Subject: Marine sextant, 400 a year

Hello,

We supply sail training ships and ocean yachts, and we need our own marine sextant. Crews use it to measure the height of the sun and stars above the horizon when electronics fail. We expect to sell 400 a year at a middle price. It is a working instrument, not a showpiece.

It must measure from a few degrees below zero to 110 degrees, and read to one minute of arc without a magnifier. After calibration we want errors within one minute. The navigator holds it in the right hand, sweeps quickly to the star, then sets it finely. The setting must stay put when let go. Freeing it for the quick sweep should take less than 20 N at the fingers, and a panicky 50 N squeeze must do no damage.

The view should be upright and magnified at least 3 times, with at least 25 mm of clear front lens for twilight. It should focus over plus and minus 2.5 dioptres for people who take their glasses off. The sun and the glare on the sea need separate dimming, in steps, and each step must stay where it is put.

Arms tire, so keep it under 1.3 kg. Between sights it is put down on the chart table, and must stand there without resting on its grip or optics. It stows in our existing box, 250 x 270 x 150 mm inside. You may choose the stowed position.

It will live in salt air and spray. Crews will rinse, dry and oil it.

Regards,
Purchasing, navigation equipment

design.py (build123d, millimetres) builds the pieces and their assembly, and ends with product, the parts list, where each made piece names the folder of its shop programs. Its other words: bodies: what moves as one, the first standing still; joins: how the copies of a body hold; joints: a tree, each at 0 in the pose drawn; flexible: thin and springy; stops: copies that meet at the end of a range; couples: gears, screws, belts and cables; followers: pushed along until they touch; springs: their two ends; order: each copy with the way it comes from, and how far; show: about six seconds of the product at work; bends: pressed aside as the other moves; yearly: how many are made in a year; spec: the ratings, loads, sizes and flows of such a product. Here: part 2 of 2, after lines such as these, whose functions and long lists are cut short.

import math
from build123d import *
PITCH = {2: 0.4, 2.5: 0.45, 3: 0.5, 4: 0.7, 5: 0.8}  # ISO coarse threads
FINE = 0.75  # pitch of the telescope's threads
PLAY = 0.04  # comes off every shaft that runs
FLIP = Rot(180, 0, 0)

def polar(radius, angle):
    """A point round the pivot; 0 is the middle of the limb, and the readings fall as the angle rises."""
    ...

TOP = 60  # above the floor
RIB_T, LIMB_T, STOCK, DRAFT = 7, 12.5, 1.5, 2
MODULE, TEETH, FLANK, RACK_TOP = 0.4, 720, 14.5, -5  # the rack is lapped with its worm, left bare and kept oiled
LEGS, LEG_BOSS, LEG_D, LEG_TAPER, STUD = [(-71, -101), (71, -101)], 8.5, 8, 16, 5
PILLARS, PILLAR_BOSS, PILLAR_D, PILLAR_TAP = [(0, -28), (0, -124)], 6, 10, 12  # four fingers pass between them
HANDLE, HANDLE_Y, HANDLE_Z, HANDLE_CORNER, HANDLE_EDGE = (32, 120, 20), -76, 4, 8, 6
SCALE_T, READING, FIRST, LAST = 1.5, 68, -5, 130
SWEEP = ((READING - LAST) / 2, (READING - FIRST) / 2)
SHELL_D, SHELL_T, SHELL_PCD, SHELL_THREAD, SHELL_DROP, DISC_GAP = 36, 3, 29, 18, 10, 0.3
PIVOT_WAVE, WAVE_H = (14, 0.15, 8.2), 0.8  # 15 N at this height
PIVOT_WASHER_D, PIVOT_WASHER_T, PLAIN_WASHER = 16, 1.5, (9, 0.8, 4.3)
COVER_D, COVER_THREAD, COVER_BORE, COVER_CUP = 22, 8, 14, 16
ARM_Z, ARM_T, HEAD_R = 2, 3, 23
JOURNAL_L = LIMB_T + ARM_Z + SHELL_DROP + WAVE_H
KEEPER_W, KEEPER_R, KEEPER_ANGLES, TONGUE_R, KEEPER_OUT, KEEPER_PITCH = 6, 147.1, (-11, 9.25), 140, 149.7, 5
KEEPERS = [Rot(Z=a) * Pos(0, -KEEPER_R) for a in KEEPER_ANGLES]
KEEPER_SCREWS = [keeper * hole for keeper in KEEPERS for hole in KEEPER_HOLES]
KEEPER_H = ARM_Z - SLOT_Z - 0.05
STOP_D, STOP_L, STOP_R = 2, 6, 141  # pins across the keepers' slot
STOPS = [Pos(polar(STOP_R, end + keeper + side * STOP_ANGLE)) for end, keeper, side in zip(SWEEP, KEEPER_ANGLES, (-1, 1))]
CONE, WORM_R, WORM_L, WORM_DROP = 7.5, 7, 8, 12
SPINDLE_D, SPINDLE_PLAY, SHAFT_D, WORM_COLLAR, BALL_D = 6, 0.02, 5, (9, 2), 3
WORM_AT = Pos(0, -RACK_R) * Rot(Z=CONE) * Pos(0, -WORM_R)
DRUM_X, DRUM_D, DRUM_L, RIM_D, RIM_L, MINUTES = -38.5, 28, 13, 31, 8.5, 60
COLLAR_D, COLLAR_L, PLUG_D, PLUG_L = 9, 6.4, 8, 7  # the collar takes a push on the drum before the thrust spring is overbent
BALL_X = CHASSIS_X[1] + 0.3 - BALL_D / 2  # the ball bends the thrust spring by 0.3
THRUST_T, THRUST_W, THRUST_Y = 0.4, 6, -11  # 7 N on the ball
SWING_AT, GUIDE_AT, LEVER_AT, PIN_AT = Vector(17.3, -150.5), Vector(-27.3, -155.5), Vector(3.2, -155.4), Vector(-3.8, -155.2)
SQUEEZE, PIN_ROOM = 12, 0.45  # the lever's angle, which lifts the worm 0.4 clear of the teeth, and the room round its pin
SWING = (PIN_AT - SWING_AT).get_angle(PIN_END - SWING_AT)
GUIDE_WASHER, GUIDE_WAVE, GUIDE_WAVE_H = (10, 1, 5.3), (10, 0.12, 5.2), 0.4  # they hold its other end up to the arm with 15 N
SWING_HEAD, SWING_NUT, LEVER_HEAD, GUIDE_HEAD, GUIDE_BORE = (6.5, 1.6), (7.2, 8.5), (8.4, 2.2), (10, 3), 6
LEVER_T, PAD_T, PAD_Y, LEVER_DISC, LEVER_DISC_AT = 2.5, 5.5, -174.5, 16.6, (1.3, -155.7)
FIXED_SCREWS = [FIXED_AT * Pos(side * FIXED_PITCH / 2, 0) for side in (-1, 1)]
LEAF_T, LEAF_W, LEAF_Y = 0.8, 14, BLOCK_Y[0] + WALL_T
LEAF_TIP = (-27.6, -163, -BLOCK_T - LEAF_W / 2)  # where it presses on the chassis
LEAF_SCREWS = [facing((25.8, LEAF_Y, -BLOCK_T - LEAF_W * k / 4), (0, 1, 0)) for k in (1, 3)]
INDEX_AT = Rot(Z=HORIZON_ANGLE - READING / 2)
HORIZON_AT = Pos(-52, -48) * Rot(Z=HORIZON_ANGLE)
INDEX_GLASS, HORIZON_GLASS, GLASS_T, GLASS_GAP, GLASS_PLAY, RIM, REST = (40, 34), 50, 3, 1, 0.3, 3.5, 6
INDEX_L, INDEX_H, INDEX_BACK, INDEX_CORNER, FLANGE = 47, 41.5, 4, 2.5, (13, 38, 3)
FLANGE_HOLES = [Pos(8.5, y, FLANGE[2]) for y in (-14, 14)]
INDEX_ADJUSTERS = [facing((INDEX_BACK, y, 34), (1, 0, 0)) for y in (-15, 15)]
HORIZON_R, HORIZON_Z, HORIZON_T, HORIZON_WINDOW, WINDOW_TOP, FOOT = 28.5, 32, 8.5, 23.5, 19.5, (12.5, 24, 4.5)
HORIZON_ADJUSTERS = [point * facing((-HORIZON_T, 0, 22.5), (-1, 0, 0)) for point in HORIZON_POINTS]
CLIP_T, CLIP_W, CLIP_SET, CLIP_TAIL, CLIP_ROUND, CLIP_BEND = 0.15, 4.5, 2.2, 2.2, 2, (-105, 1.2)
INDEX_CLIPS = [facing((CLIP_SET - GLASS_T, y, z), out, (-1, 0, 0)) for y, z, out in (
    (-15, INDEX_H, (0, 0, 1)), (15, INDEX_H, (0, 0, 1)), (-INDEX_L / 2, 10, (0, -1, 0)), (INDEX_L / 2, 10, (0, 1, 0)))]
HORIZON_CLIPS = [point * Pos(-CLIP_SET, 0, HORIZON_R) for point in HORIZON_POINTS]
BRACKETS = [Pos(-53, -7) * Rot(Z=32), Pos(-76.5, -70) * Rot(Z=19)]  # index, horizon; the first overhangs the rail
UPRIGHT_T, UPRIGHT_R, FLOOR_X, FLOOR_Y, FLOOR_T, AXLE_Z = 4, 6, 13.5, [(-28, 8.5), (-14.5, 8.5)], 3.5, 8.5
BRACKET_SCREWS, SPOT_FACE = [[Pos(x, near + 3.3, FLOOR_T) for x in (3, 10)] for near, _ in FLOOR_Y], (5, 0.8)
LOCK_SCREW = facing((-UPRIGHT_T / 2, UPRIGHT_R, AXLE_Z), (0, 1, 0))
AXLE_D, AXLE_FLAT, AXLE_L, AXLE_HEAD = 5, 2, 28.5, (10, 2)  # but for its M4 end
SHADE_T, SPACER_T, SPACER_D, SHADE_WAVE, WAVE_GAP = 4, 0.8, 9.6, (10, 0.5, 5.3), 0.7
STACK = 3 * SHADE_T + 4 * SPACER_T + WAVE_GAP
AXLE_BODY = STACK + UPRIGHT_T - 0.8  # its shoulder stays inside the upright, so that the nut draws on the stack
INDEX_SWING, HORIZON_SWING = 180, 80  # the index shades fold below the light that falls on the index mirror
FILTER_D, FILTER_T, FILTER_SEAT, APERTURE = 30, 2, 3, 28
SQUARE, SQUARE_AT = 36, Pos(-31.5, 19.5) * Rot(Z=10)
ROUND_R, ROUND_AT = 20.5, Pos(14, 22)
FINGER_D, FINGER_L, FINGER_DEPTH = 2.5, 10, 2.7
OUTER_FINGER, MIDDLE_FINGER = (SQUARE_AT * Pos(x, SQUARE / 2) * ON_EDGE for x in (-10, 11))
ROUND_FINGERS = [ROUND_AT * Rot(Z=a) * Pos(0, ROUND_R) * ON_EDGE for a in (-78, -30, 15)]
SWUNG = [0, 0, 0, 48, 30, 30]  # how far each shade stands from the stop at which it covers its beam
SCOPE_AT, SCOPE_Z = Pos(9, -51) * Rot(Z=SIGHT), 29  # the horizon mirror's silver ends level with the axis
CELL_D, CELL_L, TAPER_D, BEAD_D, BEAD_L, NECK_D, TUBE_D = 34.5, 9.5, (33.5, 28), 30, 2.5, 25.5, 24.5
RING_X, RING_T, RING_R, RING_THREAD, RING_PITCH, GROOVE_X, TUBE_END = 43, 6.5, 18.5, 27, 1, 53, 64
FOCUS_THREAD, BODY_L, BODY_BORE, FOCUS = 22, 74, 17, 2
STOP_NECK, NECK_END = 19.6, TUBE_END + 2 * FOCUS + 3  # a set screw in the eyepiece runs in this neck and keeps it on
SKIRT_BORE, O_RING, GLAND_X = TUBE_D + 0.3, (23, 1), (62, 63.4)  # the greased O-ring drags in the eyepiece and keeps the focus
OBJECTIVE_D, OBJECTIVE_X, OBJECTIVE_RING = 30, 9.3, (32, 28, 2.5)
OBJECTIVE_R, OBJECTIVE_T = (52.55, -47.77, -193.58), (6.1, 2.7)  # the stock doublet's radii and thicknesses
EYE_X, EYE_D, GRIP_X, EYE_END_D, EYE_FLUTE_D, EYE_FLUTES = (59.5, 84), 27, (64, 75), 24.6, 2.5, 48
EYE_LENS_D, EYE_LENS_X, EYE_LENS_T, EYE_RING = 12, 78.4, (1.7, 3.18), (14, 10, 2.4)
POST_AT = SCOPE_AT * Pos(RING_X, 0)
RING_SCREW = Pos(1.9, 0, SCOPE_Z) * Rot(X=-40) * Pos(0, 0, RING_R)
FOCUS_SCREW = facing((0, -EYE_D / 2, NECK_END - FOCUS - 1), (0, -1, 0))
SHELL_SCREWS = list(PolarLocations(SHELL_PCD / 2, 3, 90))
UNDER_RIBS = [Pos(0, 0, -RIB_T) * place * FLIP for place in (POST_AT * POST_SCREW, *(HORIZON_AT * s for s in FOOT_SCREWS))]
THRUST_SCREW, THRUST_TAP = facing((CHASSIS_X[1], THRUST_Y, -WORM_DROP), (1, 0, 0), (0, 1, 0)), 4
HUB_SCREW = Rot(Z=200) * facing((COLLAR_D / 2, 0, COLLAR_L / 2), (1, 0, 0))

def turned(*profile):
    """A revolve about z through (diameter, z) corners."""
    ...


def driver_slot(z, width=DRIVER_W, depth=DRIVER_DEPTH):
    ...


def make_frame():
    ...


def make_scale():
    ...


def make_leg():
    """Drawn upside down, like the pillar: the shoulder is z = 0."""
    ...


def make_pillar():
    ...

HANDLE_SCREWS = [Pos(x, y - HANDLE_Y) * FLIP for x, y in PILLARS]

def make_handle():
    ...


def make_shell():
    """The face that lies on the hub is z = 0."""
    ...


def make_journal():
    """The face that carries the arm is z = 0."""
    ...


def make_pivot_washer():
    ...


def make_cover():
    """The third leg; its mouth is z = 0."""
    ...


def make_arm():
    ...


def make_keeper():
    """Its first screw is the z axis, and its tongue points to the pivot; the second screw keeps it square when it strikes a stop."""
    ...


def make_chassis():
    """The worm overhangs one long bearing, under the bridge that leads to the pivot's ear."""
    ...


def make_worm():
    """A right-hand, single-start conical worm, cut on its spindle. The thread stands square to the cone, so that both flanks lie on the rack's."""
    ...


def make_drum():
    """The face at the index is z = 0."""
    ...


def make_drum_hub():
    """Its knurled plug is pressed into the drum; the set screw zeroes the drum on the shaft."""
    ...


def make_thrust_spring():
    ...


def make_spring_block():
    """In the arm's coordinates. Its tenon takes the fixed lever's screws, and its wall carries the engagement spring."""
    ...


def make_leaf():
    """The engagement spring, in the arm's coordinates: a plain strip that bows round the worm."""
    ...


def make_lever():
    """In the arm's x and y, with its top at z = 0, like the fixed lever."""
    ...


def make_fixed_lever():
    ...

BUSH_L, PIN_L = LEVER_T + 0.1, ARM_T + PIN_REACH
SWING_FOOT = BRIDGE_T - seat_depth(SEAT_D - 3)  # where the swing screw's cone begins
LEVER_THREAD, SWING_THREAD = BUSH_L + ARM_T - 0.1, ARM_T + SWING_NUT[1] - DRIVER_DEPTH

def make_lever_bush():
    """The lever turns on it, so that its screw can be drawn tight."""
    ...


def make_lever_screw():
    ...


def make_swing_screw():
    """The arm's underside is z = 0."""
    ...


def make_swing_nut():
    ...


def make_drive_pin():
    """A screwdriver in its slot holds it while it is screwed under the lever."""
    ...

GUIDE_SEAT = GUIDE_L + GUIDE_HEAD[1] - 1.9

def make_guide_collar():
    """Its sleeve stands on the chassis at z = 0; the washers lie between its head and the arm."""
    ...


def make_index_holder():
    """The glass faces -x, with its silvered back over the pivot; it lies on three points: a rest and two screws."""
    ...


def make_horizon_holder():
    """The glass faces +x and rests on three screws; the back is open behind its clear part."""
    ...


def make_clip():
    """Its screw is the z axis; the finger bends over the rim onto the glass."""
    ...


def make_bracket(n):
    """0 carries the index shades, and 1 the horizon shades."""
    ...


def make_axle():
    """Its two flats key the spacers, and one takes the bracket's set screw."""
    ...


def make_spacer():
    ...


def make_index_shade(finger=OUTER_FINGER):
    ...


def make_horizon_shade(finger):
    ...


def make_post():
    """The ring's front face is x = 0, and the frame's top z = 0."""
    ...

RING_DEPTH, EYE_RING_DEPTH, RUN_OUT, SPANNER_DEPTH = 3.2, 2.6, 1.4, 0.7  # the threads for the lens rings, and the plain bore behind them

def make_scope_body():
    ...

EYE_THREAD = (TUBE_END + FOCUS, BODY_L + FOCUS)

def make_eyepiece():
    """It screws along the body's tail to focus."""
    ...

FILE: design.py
def make_lens_ring(outer, inner, thickness):
    """A threaded ring with a spanner slot; it bears on the lens at z = 0."""
    with BuildPart() as ring:
        add(turned((inner, 0), (outer, 0), (outer, thickness), (inner, thickness)))
        driver_slot(thickness, depth=SPANNER_DEPTH)
    return ring.part


# Bought parts

CHEESE = {2: (3.8, 1.4), 2.5: (4.5, 1.8), 3: (5.5, 2), 4: (7, 2.6)}  # ISO 1207 heads
SUNK = {3: (6.72, 1.86), 4: (8.96, 2.48)}  # ISO 10642 heads

SLOTTED_SUNK = (4.7, 0.4)  # ISO 2009 M2.5: the head, and its rim above the cone


def make_cheese_screw(d, length):
    across, high = CHEESE[d]
    with BuildPart() as screw:
        add(turned((0, -length), (0.8 * d, -length), (d, 0.1 * d - length), (d, 0), (across, 0), (across, high - 0.2), (across - 0.4, high), (0, high)))
        driver_slot(high, d / 4, high / 2.2)
    return screw.part


def make_sunk_screw(d, length):
    return turned((0, -length), (0.8 * d, -length), (d, 0.1 * d - length), (d, -SUNK[d][1]), (SUNK[d][0], 0), (0, 0))


def make_slotted_sunk_screw(d, length):
    across, rim = SLOTTED_SUNK
    with BuildPart() as screw:
        add(turned((0, rim - length), (0.8 * d, rim - length), (d, rim + 0.1 * d - length), (d, (d - across) / 2), (across, 0), (across, rim), (0, rim)))
        driver_slot(rim, d / 4, d / 4)
    return screw.part


def make_set_screw(d, length):
    with BuildPart() as screw:
        add(turned((0, -length), (0.76 * d, -length), (d, 0.12 * d - length), (d, 0), (0, 0)))
        with BuildSketch():
            RegularPolygon(d / 4, 6, major_radius=False)
        extrude(amount=-0.4 * length, mode=Mode.SUBTRACT)
    return screw.part


def make_nut(d, flats, high):
    with BuildPart() as nut:
        with BuildSketch():
            RegularPolygon(flats / 2, 6, major_radius=False)
            Circle(d / 2, mode=Mode.SUBTRACT)
        extrude(amount=high)
    return nut.part


def make_disc(outer, thickness, inner=0):
    return turned((inner, 0), (outer, 0), (outer, thickness), (inner, thickness))


def make_wave_washer(outer, thickness, inner, height):
    """Three waves, at their working height."""
    wave = (height - thickness) / 2
    rims = [Edge.make_spline([polar(d / 2, a) + Vector(0, 0, wave + wave * math.cos(math.radians(3 * a))) for a in range(0, 360, 10)], periodic=True) for d in (inner, outer)]
    with BuildPart() as washer:
        extrude(Face.make_surface_from_curves(*rims), amount=thickness, dir=(0, 0, 1))
    return washer.part


def make_index_glass():
    with BuildPart() as glass:
        with BuildSketch(Plane.YZ):
            RectangleRounded(*INDEX_GLASS, INDEX_CORNER)
        extrude(amount=-GLASS_T)
    return glass.part


def sag(radius, d):
    return radius - math.copysign(math.sqrt(radius**2 - d**2 / 4), radius)


def make_lens(d, low, low_radius, high, high_radius):
    """Its faces cross the axis at low and high; a radius above 0 is centred below."""
    with BuildPart() as lens:
        with BuildSketch(Plane.XZ):
            with BuildLine():
                a, b = (ThreePointArc(*[(x / 2, z - sag(r, x)) for x in (0, d / 2, d)]) if r else Line((0, z), (d / 2, z)) for z, r in ((low, low_radius), (high, high_radius)))
                Line(a @ 0, b @ 0)
                Line(a @ 1, b @ 1)
            make_face()
        revolve(axis=Axis.Z)
    return lens.part


FLINT = sag(OBJECTIVE_R[2], OBJECTIVE_D)
CEMENT = FLINT + OBJECTIVE_T[1]
CROWN = CEMENT + OBJECTIVE_T[0]

# Places in the product
ALONG_X = Plane.YZ.location
frame_at = Pos(0, 0, TOP)
hub_at = frame_at * Pos(0, 0, -LIMB_T)
arm_at = frame_at * Pos(0, 0, ARM_Z)
arm_top = arm_at * Pos(0, 0, ARM_T)
lever_top = arm_top * Pos(0, 0, LEVER_T)
tail_at = arm_at * Pos(0, 0, -JOURNAL_L - PIVOT_WASHER_T)
handle_at = Pos(0, HANDLE_Y, HANDLE_Z)
chassis_at = arm_at * WORM_AT
worm_at = chassis_at * Pos(0, 0, -WORM_DROP) * ALONG_X
drum_at = worm_at * Pos(0, 0, DRUM_X)
index_at, horizon_at, post_at = arm_top * INDEX_AT, frame_at * HORIZON_AT, frame_at * POST_AT
clips_at = [index_at * c for c in INDEX_CLIPS] + [horizon_at * c for c in HORIZON_CLIPS]
brackets_at = [frame_at * b for b in BRACKETS]
axles_at = [b * Pos(0, 0, AXLE_Z) * ALONG_X for b in brackets_at]
shades_at = [axle * Pos(0, 0, SPACER_T + k * (SHADE_T + SPACER_T)) for axle in axles_at for k in range(3)]
shades_at = [at * Rot(Z=angle) for at, angle in zip(shades_at, SWUNG)]
filters_at = [at * centre * Pos(0, 0, SHADE_T - FILTER_SEAT) for at, centre in zip(shades_at, 3 * [SQUARE_AT] + 3 * [ROUND_AT])]
fingers = [OUTER_FINGER, MIDDLE_FINGER, OUTER_FINGER, *ROUND_FINGERS]
scope_at = frame_at * SCOPE_AT * Pos(0, 0, SCOPE_Z) * ALONG_X
objective_at = scope_at * Pos(0, 0, OBJECTIVE_X) * FLIP
eye_lens_at = scope_at * Pos(0, 0, EYE_LENS_X + EYE_LENS_T[1])

if __name__ == "__main__":
    leg, pillar, keeper, clip, axle, spacer = make_leg(), make_pillar(), make_keeper(), make_clip(), make_axle(), make_spacer()
    index_shade = make_index_shade()
    assembly = Compound(children=[
        frame_at * make_frame(),  # Frame-1
        frame_at * make_scale(),  # Scale-1

        *[frame_at * stop * FLIP * make_disc(STOP_D, STOP_L) for stop in STOPS],  # Stop pin
        *[hub_at * Pos(at) * FLIP * leg for at in LEGS],  # Leg
        *[hub_at * Pos(at) * FLIP * pillar for at in PILLARS],  # Pillar
        handle_at * make_handle(),  # Handle-1
        *[handle_at * s * make_sunk_screw(4, 30) for s in HANDLE_SCREWS],  # Handle screw
        hub_at * make_shell(),  # Bearing shell-1
        *[hub_at * s * Pos(0, 0, -SHELL_T) * FLIP * make_cheese_screw(3, 10) for s in SHELL_SCREWS],  # Shell screw
        hub_at * Pos(0, 0, -SHELL_T) * make_cover(),  # Pivot cover-1
        arm_at * make_journal(),  # Journal-1
        hub_at * Pos(0, 0, -SHELL_DROP - WAVE_H) * make_wave_washer(*PIVOT_WAVE, WAVE_H),  # Pivot spring-1
        tail_at * make_pivot_washer(),  # Pivot washer-1
        tail_at * FLIP * make_disc(*PLAIN_WASHER),  # Plain washer-1
        tail_at * FLIP * Pos(0, 0, PLAIN_WASHER[1]) * make_cheese_screw(4, 8),  # Pivot screw-1
        arm_at * make_arm(),  # Index arm-1
        *[arm_at * k * keeper for k in KEEPERS],  # Keeper
        *[arm_at * s * Pos(0, 0, -KEEPER_H) * FLIP * make_cheese_screw(2.5, 8) for s in KEEPER_SCREWS],  # Keeper screw
        chassis_at * make_chassis(),  # Chassis-1
        worm_at * make_worm(),  # Worm-1
        worm_at * Pos(0, 0, BALL_X) * Sphere(BALL_D / 2),  # Ball-1
        chassis_at * THRUST_SCREW * make_thrust_spring(),  # Thrust spring-1
        chassis_at * THRUST_SCREW * Pos(0, 0, THRUST_T) * make_cheese_screw(2, 3),  # Thrust screw-1
        drum_at * make_drum(),  # Drum-1
        drum_at * make_drum_hub(),  # Drum hub-1
        drum_at * HUB_SCREW * Pos(0, 0, (SHAFT_D - PLAY - COLLAR_D) / 2 + 3) * make_cheese_screw(2, 3),  # Hub screw-1
        arm_at * Pos(SWING_AT) * FLIP * make_swing_screw(),  # Swing screw-1
        arm_top * Pos(SWING_AT) * Rot(Z=10) * make_swing_nut(),  # Swing nut-1
        arm_top * Pos(GUIDE_AT) * make_disc(*GUIDE_WASHER),  # Guide washer-1
        arm_top * Pos(GUIDE_AT) * Pos(0, 0, GUIDE_WASHER[1]) * make_wave_washer(*GUIDE_WAVE, GUIDE_WAVE_H),  # Guide spring-1
        arm_at * Pos(GUIDE_AT) * make_guide_collar(),  # Guide collar-1
        arm_at * Pos(GUIDE_AT) * Pos(0, 0, GUIDE_SEAT) * Rot(Z=-50) * make_cheese_screw(3, 10),  # Guide screw-1
        arm_at * make_spring_block(),  # Spring block-1
        arm_at * make_leaf(),  # Engagement spring-1
        *[arm_at * s * Pos(0, 0, LEAF_T) * make_cheese_screw(2, 4) for s in LEAF_SCREWS],  # Spring screw
        lever_top * make_lever(),  # Release lever-1
        arm_top * Pos(LEVER_AT) * make_lever_bush(),  # Lever bush-1
        arm_top * Pos(LEVER_AT) * Pos(0, 0, BUSH_L) * Rot(Z=80) * make_lever_screw(),  # Lever screw-1
        arm_top * Pos(PIN_AT) * make_drive_pin(),  # Drive pin-1
        lever_top * Pos(PIN_AT) * Rot(Z=20) * make_cheese_screw(2.5, 6),  # Pin screw-1
        lever_top * make_fixed_lever(),  # Fixed lever-1
        *[lever_top * s * Rot(Z=70) * make_slotted_sunk_screw(2.5, 8) for s in FIXED_SCREWS],  # Fixed lever screw
        index_at * make_index_holder(),  # Index holder-1
        *[index_at * s * make_cheese_screw(3, 10) for s in FLANGE_HOLES],  # Holder screw
        index_at * Pos(0, 0, INDEX_H / 2) * make_index_glass(),  # Index mirror-1
        *[index_at * s * Pos(0, 0, 8 - INDEX_BACK) * make_set_screw(2.5, 8) for s in INDEX_ADJUSTERS],  # Index adjuster
        horizon_at * make_horizon_holder(),  # Horizon holder-1
        *[frame_at * s * make_sunk_screw(3, 12) for s in UNDER_RIBS[1:]],  # Foot screw
        horizon_at * Pos(-GLASS_T, 0, HORIZON_Z) * ALONG_X * make_disc(HORIZON_GLASS, GLASS_T),  # Horizon mirror-1
        *[horizon_at * s * Pos(0, 0, 10 + GLASS_T - HORIZON_T) * make_set_screw(3, 10) for s in HORIZON_ADJUSTERS],  # Horizon adjuster
        *[at * clip for at in clips_at],  # Mirror clip
        *[at * Pos(0, 0, CLIP_T) * make_cheese_screw(2, 3) for at in clips_at],  # Clip screw
        brackets_at[0] * make_bracket(0),  # Index bracket-1
        brackets_at[1] * make_bracket(1),  # Horizon bracket-1
        *[at * s * Pos(0, 0, -SPOT_FACE[1]) * make_cheese_screw(2.5, 8) for at, screws in zip(brackets_at, BRACKET_SCREWS) for s in screws],  # Bracket screw
        *[at * LOCK_SCREW * Pos(0, 0, AXLE_FLAT + 4 - UPRIGHT_R) * make_set_screw(2, 4) for at in brackets_at],  # Lock screw
        *[at * Pos(0, 0, STACK) * axle for at in axles_at],  # Shade shaft
        *[at * Pos(0, 0, STACK - WAVE_GAP) * make_disc(*SHADE_WAVE) for at in axles_at],  # Shade spring
        *[at * Pos(0, 0, k * (SHADE_T + SPACER_T)) * spacer for at in axles_at for k in range(4)],  # Keyed washer
        *[at * Pos(0, 0, -UPRIGHT_T) * FLIP * make_nut(4, 7, 3.2) for at in axles_at],  # Shade nut
        *[shades_at[k] * index_shade for k in (0, 2)],  # Outer index shade
        shades_at[1] * make_index_shade(MIDDLE_FINGER),  # Middle index shade-1
        shades_at[3] * make_horizon_shade(ROUND_FINGERS[0]),  # Outer horizon shade-1
        shades_at[4] * make_horizon_shade(ROUND_FINGERS[1]),  # Middle horizon shade-1
        shades_at[5] * make_horizon_shade(ROUND_FINGERS[2]),  # Inner horizon shade-1
        *[at * make_disc(FILTER_D, FILTER_T) for at in filters_at[0::3]],  # Light filter
        *[at * make_disc(FILTER_D, FILTER_T) for at in filters_at[1::3]],  # Medium filter
        *[at * make_disc(FILTER_D, FILTER_T) for at in filters_at[2::3]],  # Sun filter
        *[at * f * Pos(0, 0, -FINGER_DEPTH) * make_disc(FINGER_D, FINGER_L) for at, f in zip(shades_at, fingers)],  # Finger pin
        post_at * make_post(),  # Telescope post-1
        frame_at * UNDER_RIBS[0] * make_sunk_screw(3, 8),  # Post screw-1
        post_at * RING_SCREW * Pos(0, 0, NECK_D / 2 + 8 - RING_R) * make_set_screw(2, 8),  # Ring screw-1
        scope_at * make_scope_body(),  # Telescope body-1
        objective_at * make_lens(OBJECTIVE_D, FLINT, OBJECTIVE_R[2], CEMENT, OBJECTIVE_R[1]),  # Objective flint-1
        objective_at * make_lens(OBJECTIVE_D, CEMENT, OBJECTIVE_R[1], CROWN, OBJECTIVE_R[0]),  # Objective crown-1
        objective_at * Pos(0, 0, CROWN - sag(OBJECTIVE_R[0], OBJECTIVE_RING[1])) * make_lens_ring(*OBJECTIVE_RING),  # Objective ring-1
        scope_at * Pos(0, 0, sum(GLAND_X) / 2) * Torus(sum(O_RING) / 2, O_RING[1] / 2),  # O-ring-1
        scope_at * make_eyepiece(),  # Eyepiece-1
        scope_at * FOCUS_SCREW * Pos(0, 0, (STOP_NECK - EYE_D) / 2 + 3.2) * make_set_screw(2, 3),  # Focus screw-1
        eye_lens_at * FLIP * make_lens(EYE_LENS_D, 0, 0, EYE_LENS_T[0], -12.92),  # Eye lens-1
        eye_lens_at * make_lens_ring(*EYE_RING),  # Eye ring-1
    ])


def copies(name, count):
    return [f"{name}-{k + 1}" for k in range(count)]


def thread(male, d, pitch, start, end, at=(0, 0)):
    x, y = tuple(at)[:2]
    return {"male": male, "d": d, "pitch": pitch, "from": [x, y, start], "to": [x, y, end]}


def made(name, material, finish, *threads, **more):
    return {name: {"folder": name.lower().replace(" ", "_"), "material": material, "finish": finish, **({"threads": list(threads)} if threads else {}), **more}}


def cheese(d, length, finish="stainless steel"):
    return {"bought": f"slotted cheese head screw ISO 1207 M{d}x{length}, A4", "material": STAINLESS, "finish": finish,
            "threads": [thread(True, d, PITCH[d], 0, -length)]}


def glass(name, finish="clear glass"):
    return {"bought": name, "material": "glass", "finish": finish}


def way(place, z=1):
    """The direction of a place's z axis."""
    return Plane(place).z_dir * z


def put(names, towards, travel):
    return {"put": [names] if isinstance(names, str) else names, "from": towards, "travel": travel}


def hinge(name, on, place, span, **more):
    return {"name": name, "type": "hinge", "on": on, "moves": name, "at": place.position, "axis": way(place), "range": span, **more}


def clip_steps(first, count):
    return [put(f"{piece}-{k + 1}", way(clips_at[k]), 10) for k in range(first, first + count) for piece in ("Mirror clip", "Clip screw")]


def shade_steps(n):
    """Set n of shades: each frame gets its glass and pin, and the stack is threaded on its shaft."""
    along, frames = way(axles_at[n], -1), range(3 * n, 3 * n + 3)
    glazed = [{"group": f"shade {k + 1}", "steps": [{"put": [SHADES[k]]}, put(FILTERS[k], -along, 6),
                                                    put(f"Finger pin-{k + 1}", way(shades_at[k] * fingers[k]), 6)]} for k in frames]
    stack = [f"Shade spring-{n + 1}", f"Keyed washer-{4 * n + 4}"]
    for k in reversed(frames):
        stack += [f"@shade {k + 1}", f"Keyed washer-{k + n + 1}"]
    steps = [*glazed, {"put": [f"Shade shaft-{n + 1}"]}, *(put(name, along, 50) for name in stack)]
    return [put(("Index bracket-1", "Horizon bracket-1")[n], ABOVE, 10), put(copies("Bracket screw", 4)[2 * n:2 * n + 2], ABOVE, 15),
            {"group": f"shade set {n + 1}", "steps": steps}, {"put": [f"@shade set {n + 1}"], "path": [along * -14, [0, 0, 60]]},
            put(f"Shade nut-{n + 1}", along, 12), put(f"Lock screw-{n + 1}", way(brackets_at[n] * LOCK_SCREW), 8)]


ALLOY, BRASS, SHEET_BRASS, SPRING, STAINLESS = "aluminium 6061-T6", "brass C360", "brass C260", "stainless spring steel 301", "stainless steel 316"
BLACK, NICKEL = "#2c2f34 anodised", "nickel"
ABOVE, BELOW = [0, 0, 1], [0, 0, -1]
SHADES = ["Outer index shade-1", "Middle index shade-1", "Outer index shade-2", "Outer horizon shade-1", "Middle horizon shade-1", "Inner horizon shade-1"]
FILTERS = [f"{density} filter-{n}" for n in (1, 2) for density in ("Light", "Medium", "Sun")]
DRUM_RATIO = 1 / TEETH
FOCUS_TURN = 360 * FOCUS / FINE

product = {
    "name": "Marine sextant",
    "yearly": 400,
    "pieces": {
        **made("Frame", "aluminium A356", "#2c2f34 paint", *(thread(False, STUD, PITCH[STUD], 0, -LIMB_T, at) for at in LEGS + PILLARS)),
        **made("Scale", SHEET_BRASS, "silver"),
        **made("Leg", BRASS, NICKEL, thread(True, STUD, PITCH[STUD], -1.5 * PITCH[STUD], -LIMB_T)),
        **made("Pillar", BRASS, NICKEL, thread(True, STUD, PITCH[STUD], -1.5 * PITCH[STUD], 2 - LIMB_T)),
        **made("Handle", "walnut", "#2a2729 paint"),
        **made("Bearing shell", BRASS, "brass", thread(True, SHELL_THREAD, 1, -SHELL_T - 1.5, -SHELL_DROP)),
        **made("Pivot cover", BRASS, NICKEL, thread(False, SHELL_THREAD, 1, 0, -COVER_THREAD)),
        **made("Journal", "phosphor bronze", "bronze"),
        **made("Pivot washer", SHEET_BRASS, "brass"),
        **made("Index arm", "aluminium 5052-H32", BLACK, *(thread(False, 3, PITCH[3], 0, ARM_T, at) for at in (SWING_AT, LEVER_AT))),
        **made("Keeper", BRASS, "brass"),
        **made("Chassis", BRASS, NICKEL),
        **made("Worm", STAINLESS, "stainless steel"),
        **made("Thrust spring", SPRING, "stainless steel", flexible=True),
        **made("Drum", ALLOY, BLACK),
        **made("Drum hub", BRASS, NICKEL),
        **made("Swing screw", STAINLESS, "stainless steel", thread(True, 3, PITCH[3], SWING_FOOT - 1, -SWING_THREAD)),
        **made("Swing nut", BRASS, NICKEL, thread(False, 3, PITCH[3], 0, SWING_NUT[1])),
        **made("Guide collar", BRASS, NICKEL),
        **made("Spring block", ALLOY, BLACK),
        **made("Engagement spring", SPRING, "stainless steel", flexible=True),
        **made("Release lever", BRASS, NICKEL),
        **made("Lever bush", STAINLESS, "stainless steel"),
        **made("Lever screw", STAINLESS, "stainless steel", thread(True, 3, PITCH[3], -1, -LEVER_THREAD)),
        **made("Drive pin", STAINLESS, "stainless steel"),
        **made("Fixed lever", BRASS, NICKEL),
        **made("Index holder", ALLOY, BLACK),
        **made("Horizon holder", ALLOY, BLACK),
        **made("Mirror clip", SPRING, "stainless steel", flexible=True),
        **made("Index bracket", ALLOY, BLACK),
        **made("Horizon bracket", ALLOY, BLACK),
        **made("Shade shaft", STAINLESS, "stainless steel", thread(True, 4, PITCH[4], -AXLE_BODY - 1.5 * PITCH[4], -AXLE_L)),
        **made("Keyed washer", SHEET_BRASS, NICKEL),
        **{name: piece for shade_copy in SHADES for name, piece in made(shade_copy[:-2], ALLOY, BLACK).items()},
        **made("Telescope post", ALLOY, BLACK, {"male": False, "d": RING_THREAD, "pitch": RING_PITCH, "from": [0, 0, SCOPE_Z], "to": [RING_T, 0, SCOPE_Z]}),
        **made("Telescope body", ALLOY, BLACK, thread(True, RING_THREAD, RING_PITCH, RING_X + 3, RING_X + RING_T),
               thread(True, FOCUS_THREAD, FINE, NECK_END, BODY_L), thread(False, OBJECTIVE_RING[0], FINE, 0, RING_DEPTH)),
        **made("Objective ring", ALLOY, BLACK, thread(True, OBJECTIVE_RING[0], FINE, 0, OBJECTIVE_RING[2])),
        **made("Eyepiece", ALLOY, BLACK, thread(False, FOCUS_THREAD, FINE, *EYE_THREAD), thread(False, EYE_RING[0], FINE, EYE_X[1], EYE_X[1] - EYE_RING_DEPTH)),
        **made("Eye ring", ALLOY, BLACK, thread(True, EYE_RING[0], FINE, 0, EYE_RING[2])),
        "Shell screw": cheese(3, 10), "Pivot screw": cheese(4, 8), "Keeper screw": cheese(2.5, 8, "blackened steel"), "Thrust screw": cheese(2, 3),
        "Hub screw": cheese(2, 3), "Guide screw": cheese(3, 10), "Spring screw": cheese(2, 4), "Holder screw": cheese(3, 10),
        "Clip screw": cheese(2, 3), "Bracket screw": cheese(2.5, 8), "Pin screw": cheese(2.5, 6),

        "Fixed lever screw": {"bought": "slotted countersunk screw ISO 2009 M2.5x8, A4", "material": STAINLESS, "finish": "stainless steel",
                              "threads": [thread(True, 2.5, PITCH[2.5], -1.1, SLOTTED_SUNK[1] - 8)]},
        **{name: {"bought": size, "material": STAINLESS, "finish": "stainless steel"} for name, size in {
            "Stop pin": "ISO2338 2x6", "Finger pin": "ISO2338 2.5x10", "Handle screw": "ISO10642 M4x30", "Foot screw": "ISO10642 M3x12",
            "Post screw": "ISO10642 M3x8", "Focus screw": "ISO4026 M2x3", "Index adjuster": "ISO4026 M2.5x8", "Horizon adjuster": "ISO4026 M3x10",
            "Lock screw": "ISO4026 M2x4", "Ring screw": "ISO4026 M2x8", "Shade nut": "ISO4032 M4",
            "Shade spring": "DIN137 M5", "Plain washer": "ISO7089 M4", "Ball": "BALL 3"}.items()},
        "O-ring": {"bought": "ORING 23x1", "material": "rubber NBR", "finish": "black rubber"},
        **{name: {"bought": f"wave spring washer {size}", "material": SPRING, "finish": "stainless steel", "flexible": True} for name, size in {
            "Pivot spring": "8 x 14 x 0.15, for 8 mm shaft, 25 N", "Guide spring": "5 x 10 x 0.12, for 5 mm shaft, 15 N"}.items()},
        "Guide washer": {"bought": "ptfe washer M5, 5.3 x 10 x 1", "material": "PTFE", "finish": "white plastic"},
        "Index mirror": glass("plane mirror 40 x 34 x 3, corners R 2.5, silvered and lacquered behind", "chrome"),
        "Horizon mirror": glass("plane mirror 50 x 3, silvered and lacquered behind on a segment 22 high, the rest clear"),
        **{f"{name} filter": glass(f"plane-parallel neutral filter glass 30 x 2, density {density}", "#85877f glass")
           for name, density in (("Light", 1), ("Medium", 2.5), ("Sun", "5 from ultraviolet to infrared"))},
        "Objective flint": glass("achromatic doublet 30 mm, f 100 mm, coated 400-700 nm"),
        "Objective crown": glass("achromatic doublet 30 mm, f 100 mm, coated 400-700 nm"),
        "Eye lens": glass("singlet lens 12 mm, plano-concave, f -25 mm, glass"),
    },
    "bodies": {
        "frame": ["Frame-1"],
        "arm": ["Index arm-1", "Journal-1", "Pivot washer-1", "Plain washer-1", "Pivot screw-1", *copies("Keeper", 2), *copies("Keeper screw", 4), "Swing screw-1", "Swing nut-1",
                "Spring block-1", "Engagement spring-1", *copies("Spring screw", 2), "Lever bush-1", "Lever screw-1", "Fixed lever-1", *copies("Fixed lever screw", 2), "Index holder-1",
                *copies("Holder screw", 2), "Index mirror-1", *copies("Index adjuster", 2), *copies("Mirror clip", 4), *copies("Clip screw", 4)],
        "chassis": ["Chassis-1", "Thrust spring-1", "Thrust screw-1", "Guide washer-1", "Guide spring-1", "Guide collar-1", "Guide screw-1"],
        "drum": ["Worm-1", "Ball-1", "Drum-1", "Drum hub-1", "Hub screw-1"],
        "release": ["Release lever-1", "Drive pin-1", "Pin screw-1"],
        **{f"shade {k + 1}": [name, FILTERS[k], f"Finger pin-{k + 1}"] for k, name in enumerate(SHADES)},
        "focus": ["Eyepiece-1", "Focus screw-1", "Eye lens-1", "Eye ring-1"],
    },
    # Fixing screws, nuts, legs and pillars are set with thread lock, and the mirrors' adjusters run on a nylon patch; here they are plain threads
    "joins": [
        ["Drum hub-1", "Drum-1", "press"], *([name, "Frame-1", "glue"] for name in ("Scale-1", *copies("Stop pin", 2))),
        *([piece, name, "glue"] for k, name in enumerate(SHADES) for piece in (FILTERS[k], f"Finger pin-{k + 1}")),
    ],
    "joints": [
        hinge("arm", "frame", arm_at, SWEEP),
        hinge("chassis", "arm", arm_at * Pos(SWING_AT), (0, SWING)),
        hinge("drum", "chassis", worm_at, [end / DRUM_RATIO for end in SWEEP]),  # out of the rack it turns without end
        hinge("release", "arm", arm_top * Pos(LEVER_AT), (0, SQUEEZE)),  # it has 5 degrees of idle travel below 0, so that it never holds the worm off
        *(hinge(f"shade {k + 1}", "frame", shades_at[k], (-INDEX_SWING, 0) if k < 3 else (-SWUNG[k], HORIZON_SWING - SWUNG[k]),
                holds_by=[f"Keyed washer-{k + k // 3 + 1}", name]) for k, name in enumerate(SHADES)),
        hinge("focus", "frame", scope_at, (-FOCUS_TURN, FOCUS_TURN), type="screw", pitch=FINE, holds_by=["O-ring-1", "Eyepiece-1"]),
    ],
    "stops": [
        {"joint": "arm", "at": SWEEP[0], "between": ["Keeper-1", "Stop pin-1"]},
        {"joint": "arm", "at": SWEEP[1], "between": ["Keeper-2", "Stop pin-2"]},
        {"joint": "release", "at": SQUEEZE, "between": ["Drive pin-1", "Index arm-1"]},
        {"joint": "focus", "at": -FOCUS_TURN, "between": ["Eyepiece-1", "Telescope body-1"]},
        {"joint": "focus", "at": FOCUS_TURN, "between": ["Focus screw-1", "Telescope body-1"]},
    ],
    "followers": [{"joint": "chassis", "between": ["Chassis-1", "Drive pin-1"], "toward": -1}],
    # The worm drives and locks the arm only while it lies in the rack: with the release squeezed the arm slides by hand
    "couples": [{"follows": "arm", "drive": "drum", "ratio": DRUM_RATIO, "between": ["Frame-1", "Worm-1"]}],
    "springs": [{"copy": "Engagement spring-1", "from": ["arm", (arm_at * LEAF_SCREWS[0]).position], "to": ["chassis", (arm_at * Pos(LEAF_TIP)).position]}],
    "bends": [["Thrust spring-1", "Ball-1"]],
    "spec": {"size": [220, None, None], "grams": 1100, "loads": [{"joint": "release", "newtons": 50}],
             "work": [{"drive": "drum", "by": "finger", "out": "arm", "travel": (LAST - FIRST) / 2}, {"drive": "release", "by": "finger", "out": "chassis", "travel": SWING}]},
    "order": [
        {"put": ["Frame-1"]}, put(copies("Stop pin", 2), ABOVE, 10), put("Scale-1", ABOVE, 10),
        put("Bearing shell-1", BELOW, 15), put(copies("Shell screw", 3), BELOW, 15), put(copies("Leg", 2) + copies("Pillar", 2), BELOW, 15),
        *shade_steps(0), *shade_steps(1),
        put("Journal-1", ABOVE, 35), *(put(name, BELOW, 15) for name in ("Pivot spring-1", "Pivot washer-1", "Plain washer-1", "Pivot screw-1", "Pivot cover-1")),
        put("Index arm-1", ABOVE, 10),
        {"group": "index mirror", "steps": [{"put": ["Index holder-1"]}, put("Index mirror-1", way(index_at * ALONG_X, -1), 10), *clip_steps(0, 4)]},
        put("@index mirror", ABOVE, 10), put(copies("Holder screw", 2), ABOVE, 45), put(copies("Index adjuster", 2), way(index_at * ALONG_X), 10),
        *(put(f"Keeper-{k + 1}", polar(1, angle), 25) for k, angle in enumerate(KEEPER_ANGLES)), put(copies("Keeper screw", 4), BELOW, 15),
        {"group": "micrometer", "steps": [
            {"put": ["Chassis-1"]}, put("Worm-1", way(worm_at), 70),
            *(put(name, way(worm_at), 15) for name in ("Ball-1", "Thrust spring-1", "Thrust screw-1")),
            {"group": "drum", "steps": [{"put": ["Drum-1"]}, put("Drum hub-1", way(worm_at), 10)]},
            put("@drum", way(worm_at, -1), 20), put("Hub screw-1", way(drum_at * HUB_SCREW), 8)]},
        put("@micrometer", BELOW, 35), put("Swing screw-1", BELOW, 25),
        {"group": "lever", "steps": [{"put": ["Release lever-1"]}, put("Drive pin-1", BELOW, 5), put("Pin screw-1", ABOVE, 10)]},
        *(put(name, ABOVE, 15) for name in ("Swing nut-1", "Guide washer-1", "Guide spring-1", "Guide collar-1", "Guide screw-1", "@lever", "Lever bush-1", "Lever screw-1", "Fixed lever-1")),
        {"group": "spring", "steps": [{"put": ["Spring block-1"]}, put("Engagement spring-1", [0, 1, 0], 15), put(copies("Spring screw", 2), [0, 1, 0], 10)]},
        put("@spring", BELOW, 25), put(copies("Fixed lever screw", 2), ABOVE, 15),
        {"group": "horizon mirror", "steps": [{"put": ["Horizon holder-1"]}, put(copies("Horizon adjuster", 3), way(horizon_at * ALONG_X, -1), 12),
                                              put("Horizon mirror-1", way(horizon_at * ALONG_X), 10), *clip_steps(4, 3)]},
        put("@horizon mirror", ABOVE, 70), put(copies("Foot screw", 2), BELOW, 20),
        {"group": "telescope", "steps": [
            {"put": ["Telescope body-1"]}, put(["Objective flint-1", "Objective crown-1"], way(scope_at, -1), 15), put("Objective ring-1", way(scope_at, -1), 10),
            put("Telescope post-1", way(scope_at), 45), put("Ring screw-1", way(post_at * RING_SCREW), 10),
            *(put(name, way(scope_at), 15) for name in ("O-ring-1", "Eyepiece-1", "Eye lens-1", "Eye ring-1")), put("Focus screw-1", way(scope_at * FOCUS_SCREW), 8)]},
        put("@telescope", ABOVE, 30), put("Post screw-1", BELOW, 15),
        put("Handle-1", BELOW, 10), put(copies("Handle screw", 2), BELOW, 35),
    ],
    "show": [
        {"move": {"shade 1": -INDEX_SWING, "shade 2": -INDEX_SWING, "shade 4": -SWUNG[3], **{f"shade {k + 1}": HORIZON_SWING - SWUNG[k] for k in (4, 5)}}, "seconds": 1.2},
        {"move": {"focus": 360}, "seconds": 0.7},
        {"move": {"drum": SWEEP[1] / DRUM_RATIO}, "seconds": 2},
        {"move": {"drum": SWEEP[1] / DRUM_RATIO - 720}, "seconds": 1.4},
        {"move": {"release": SQUEEZE}, "seconds": 0.5},
        {"move": {"release": 0}, "seconds": 0.4},
    ],
}
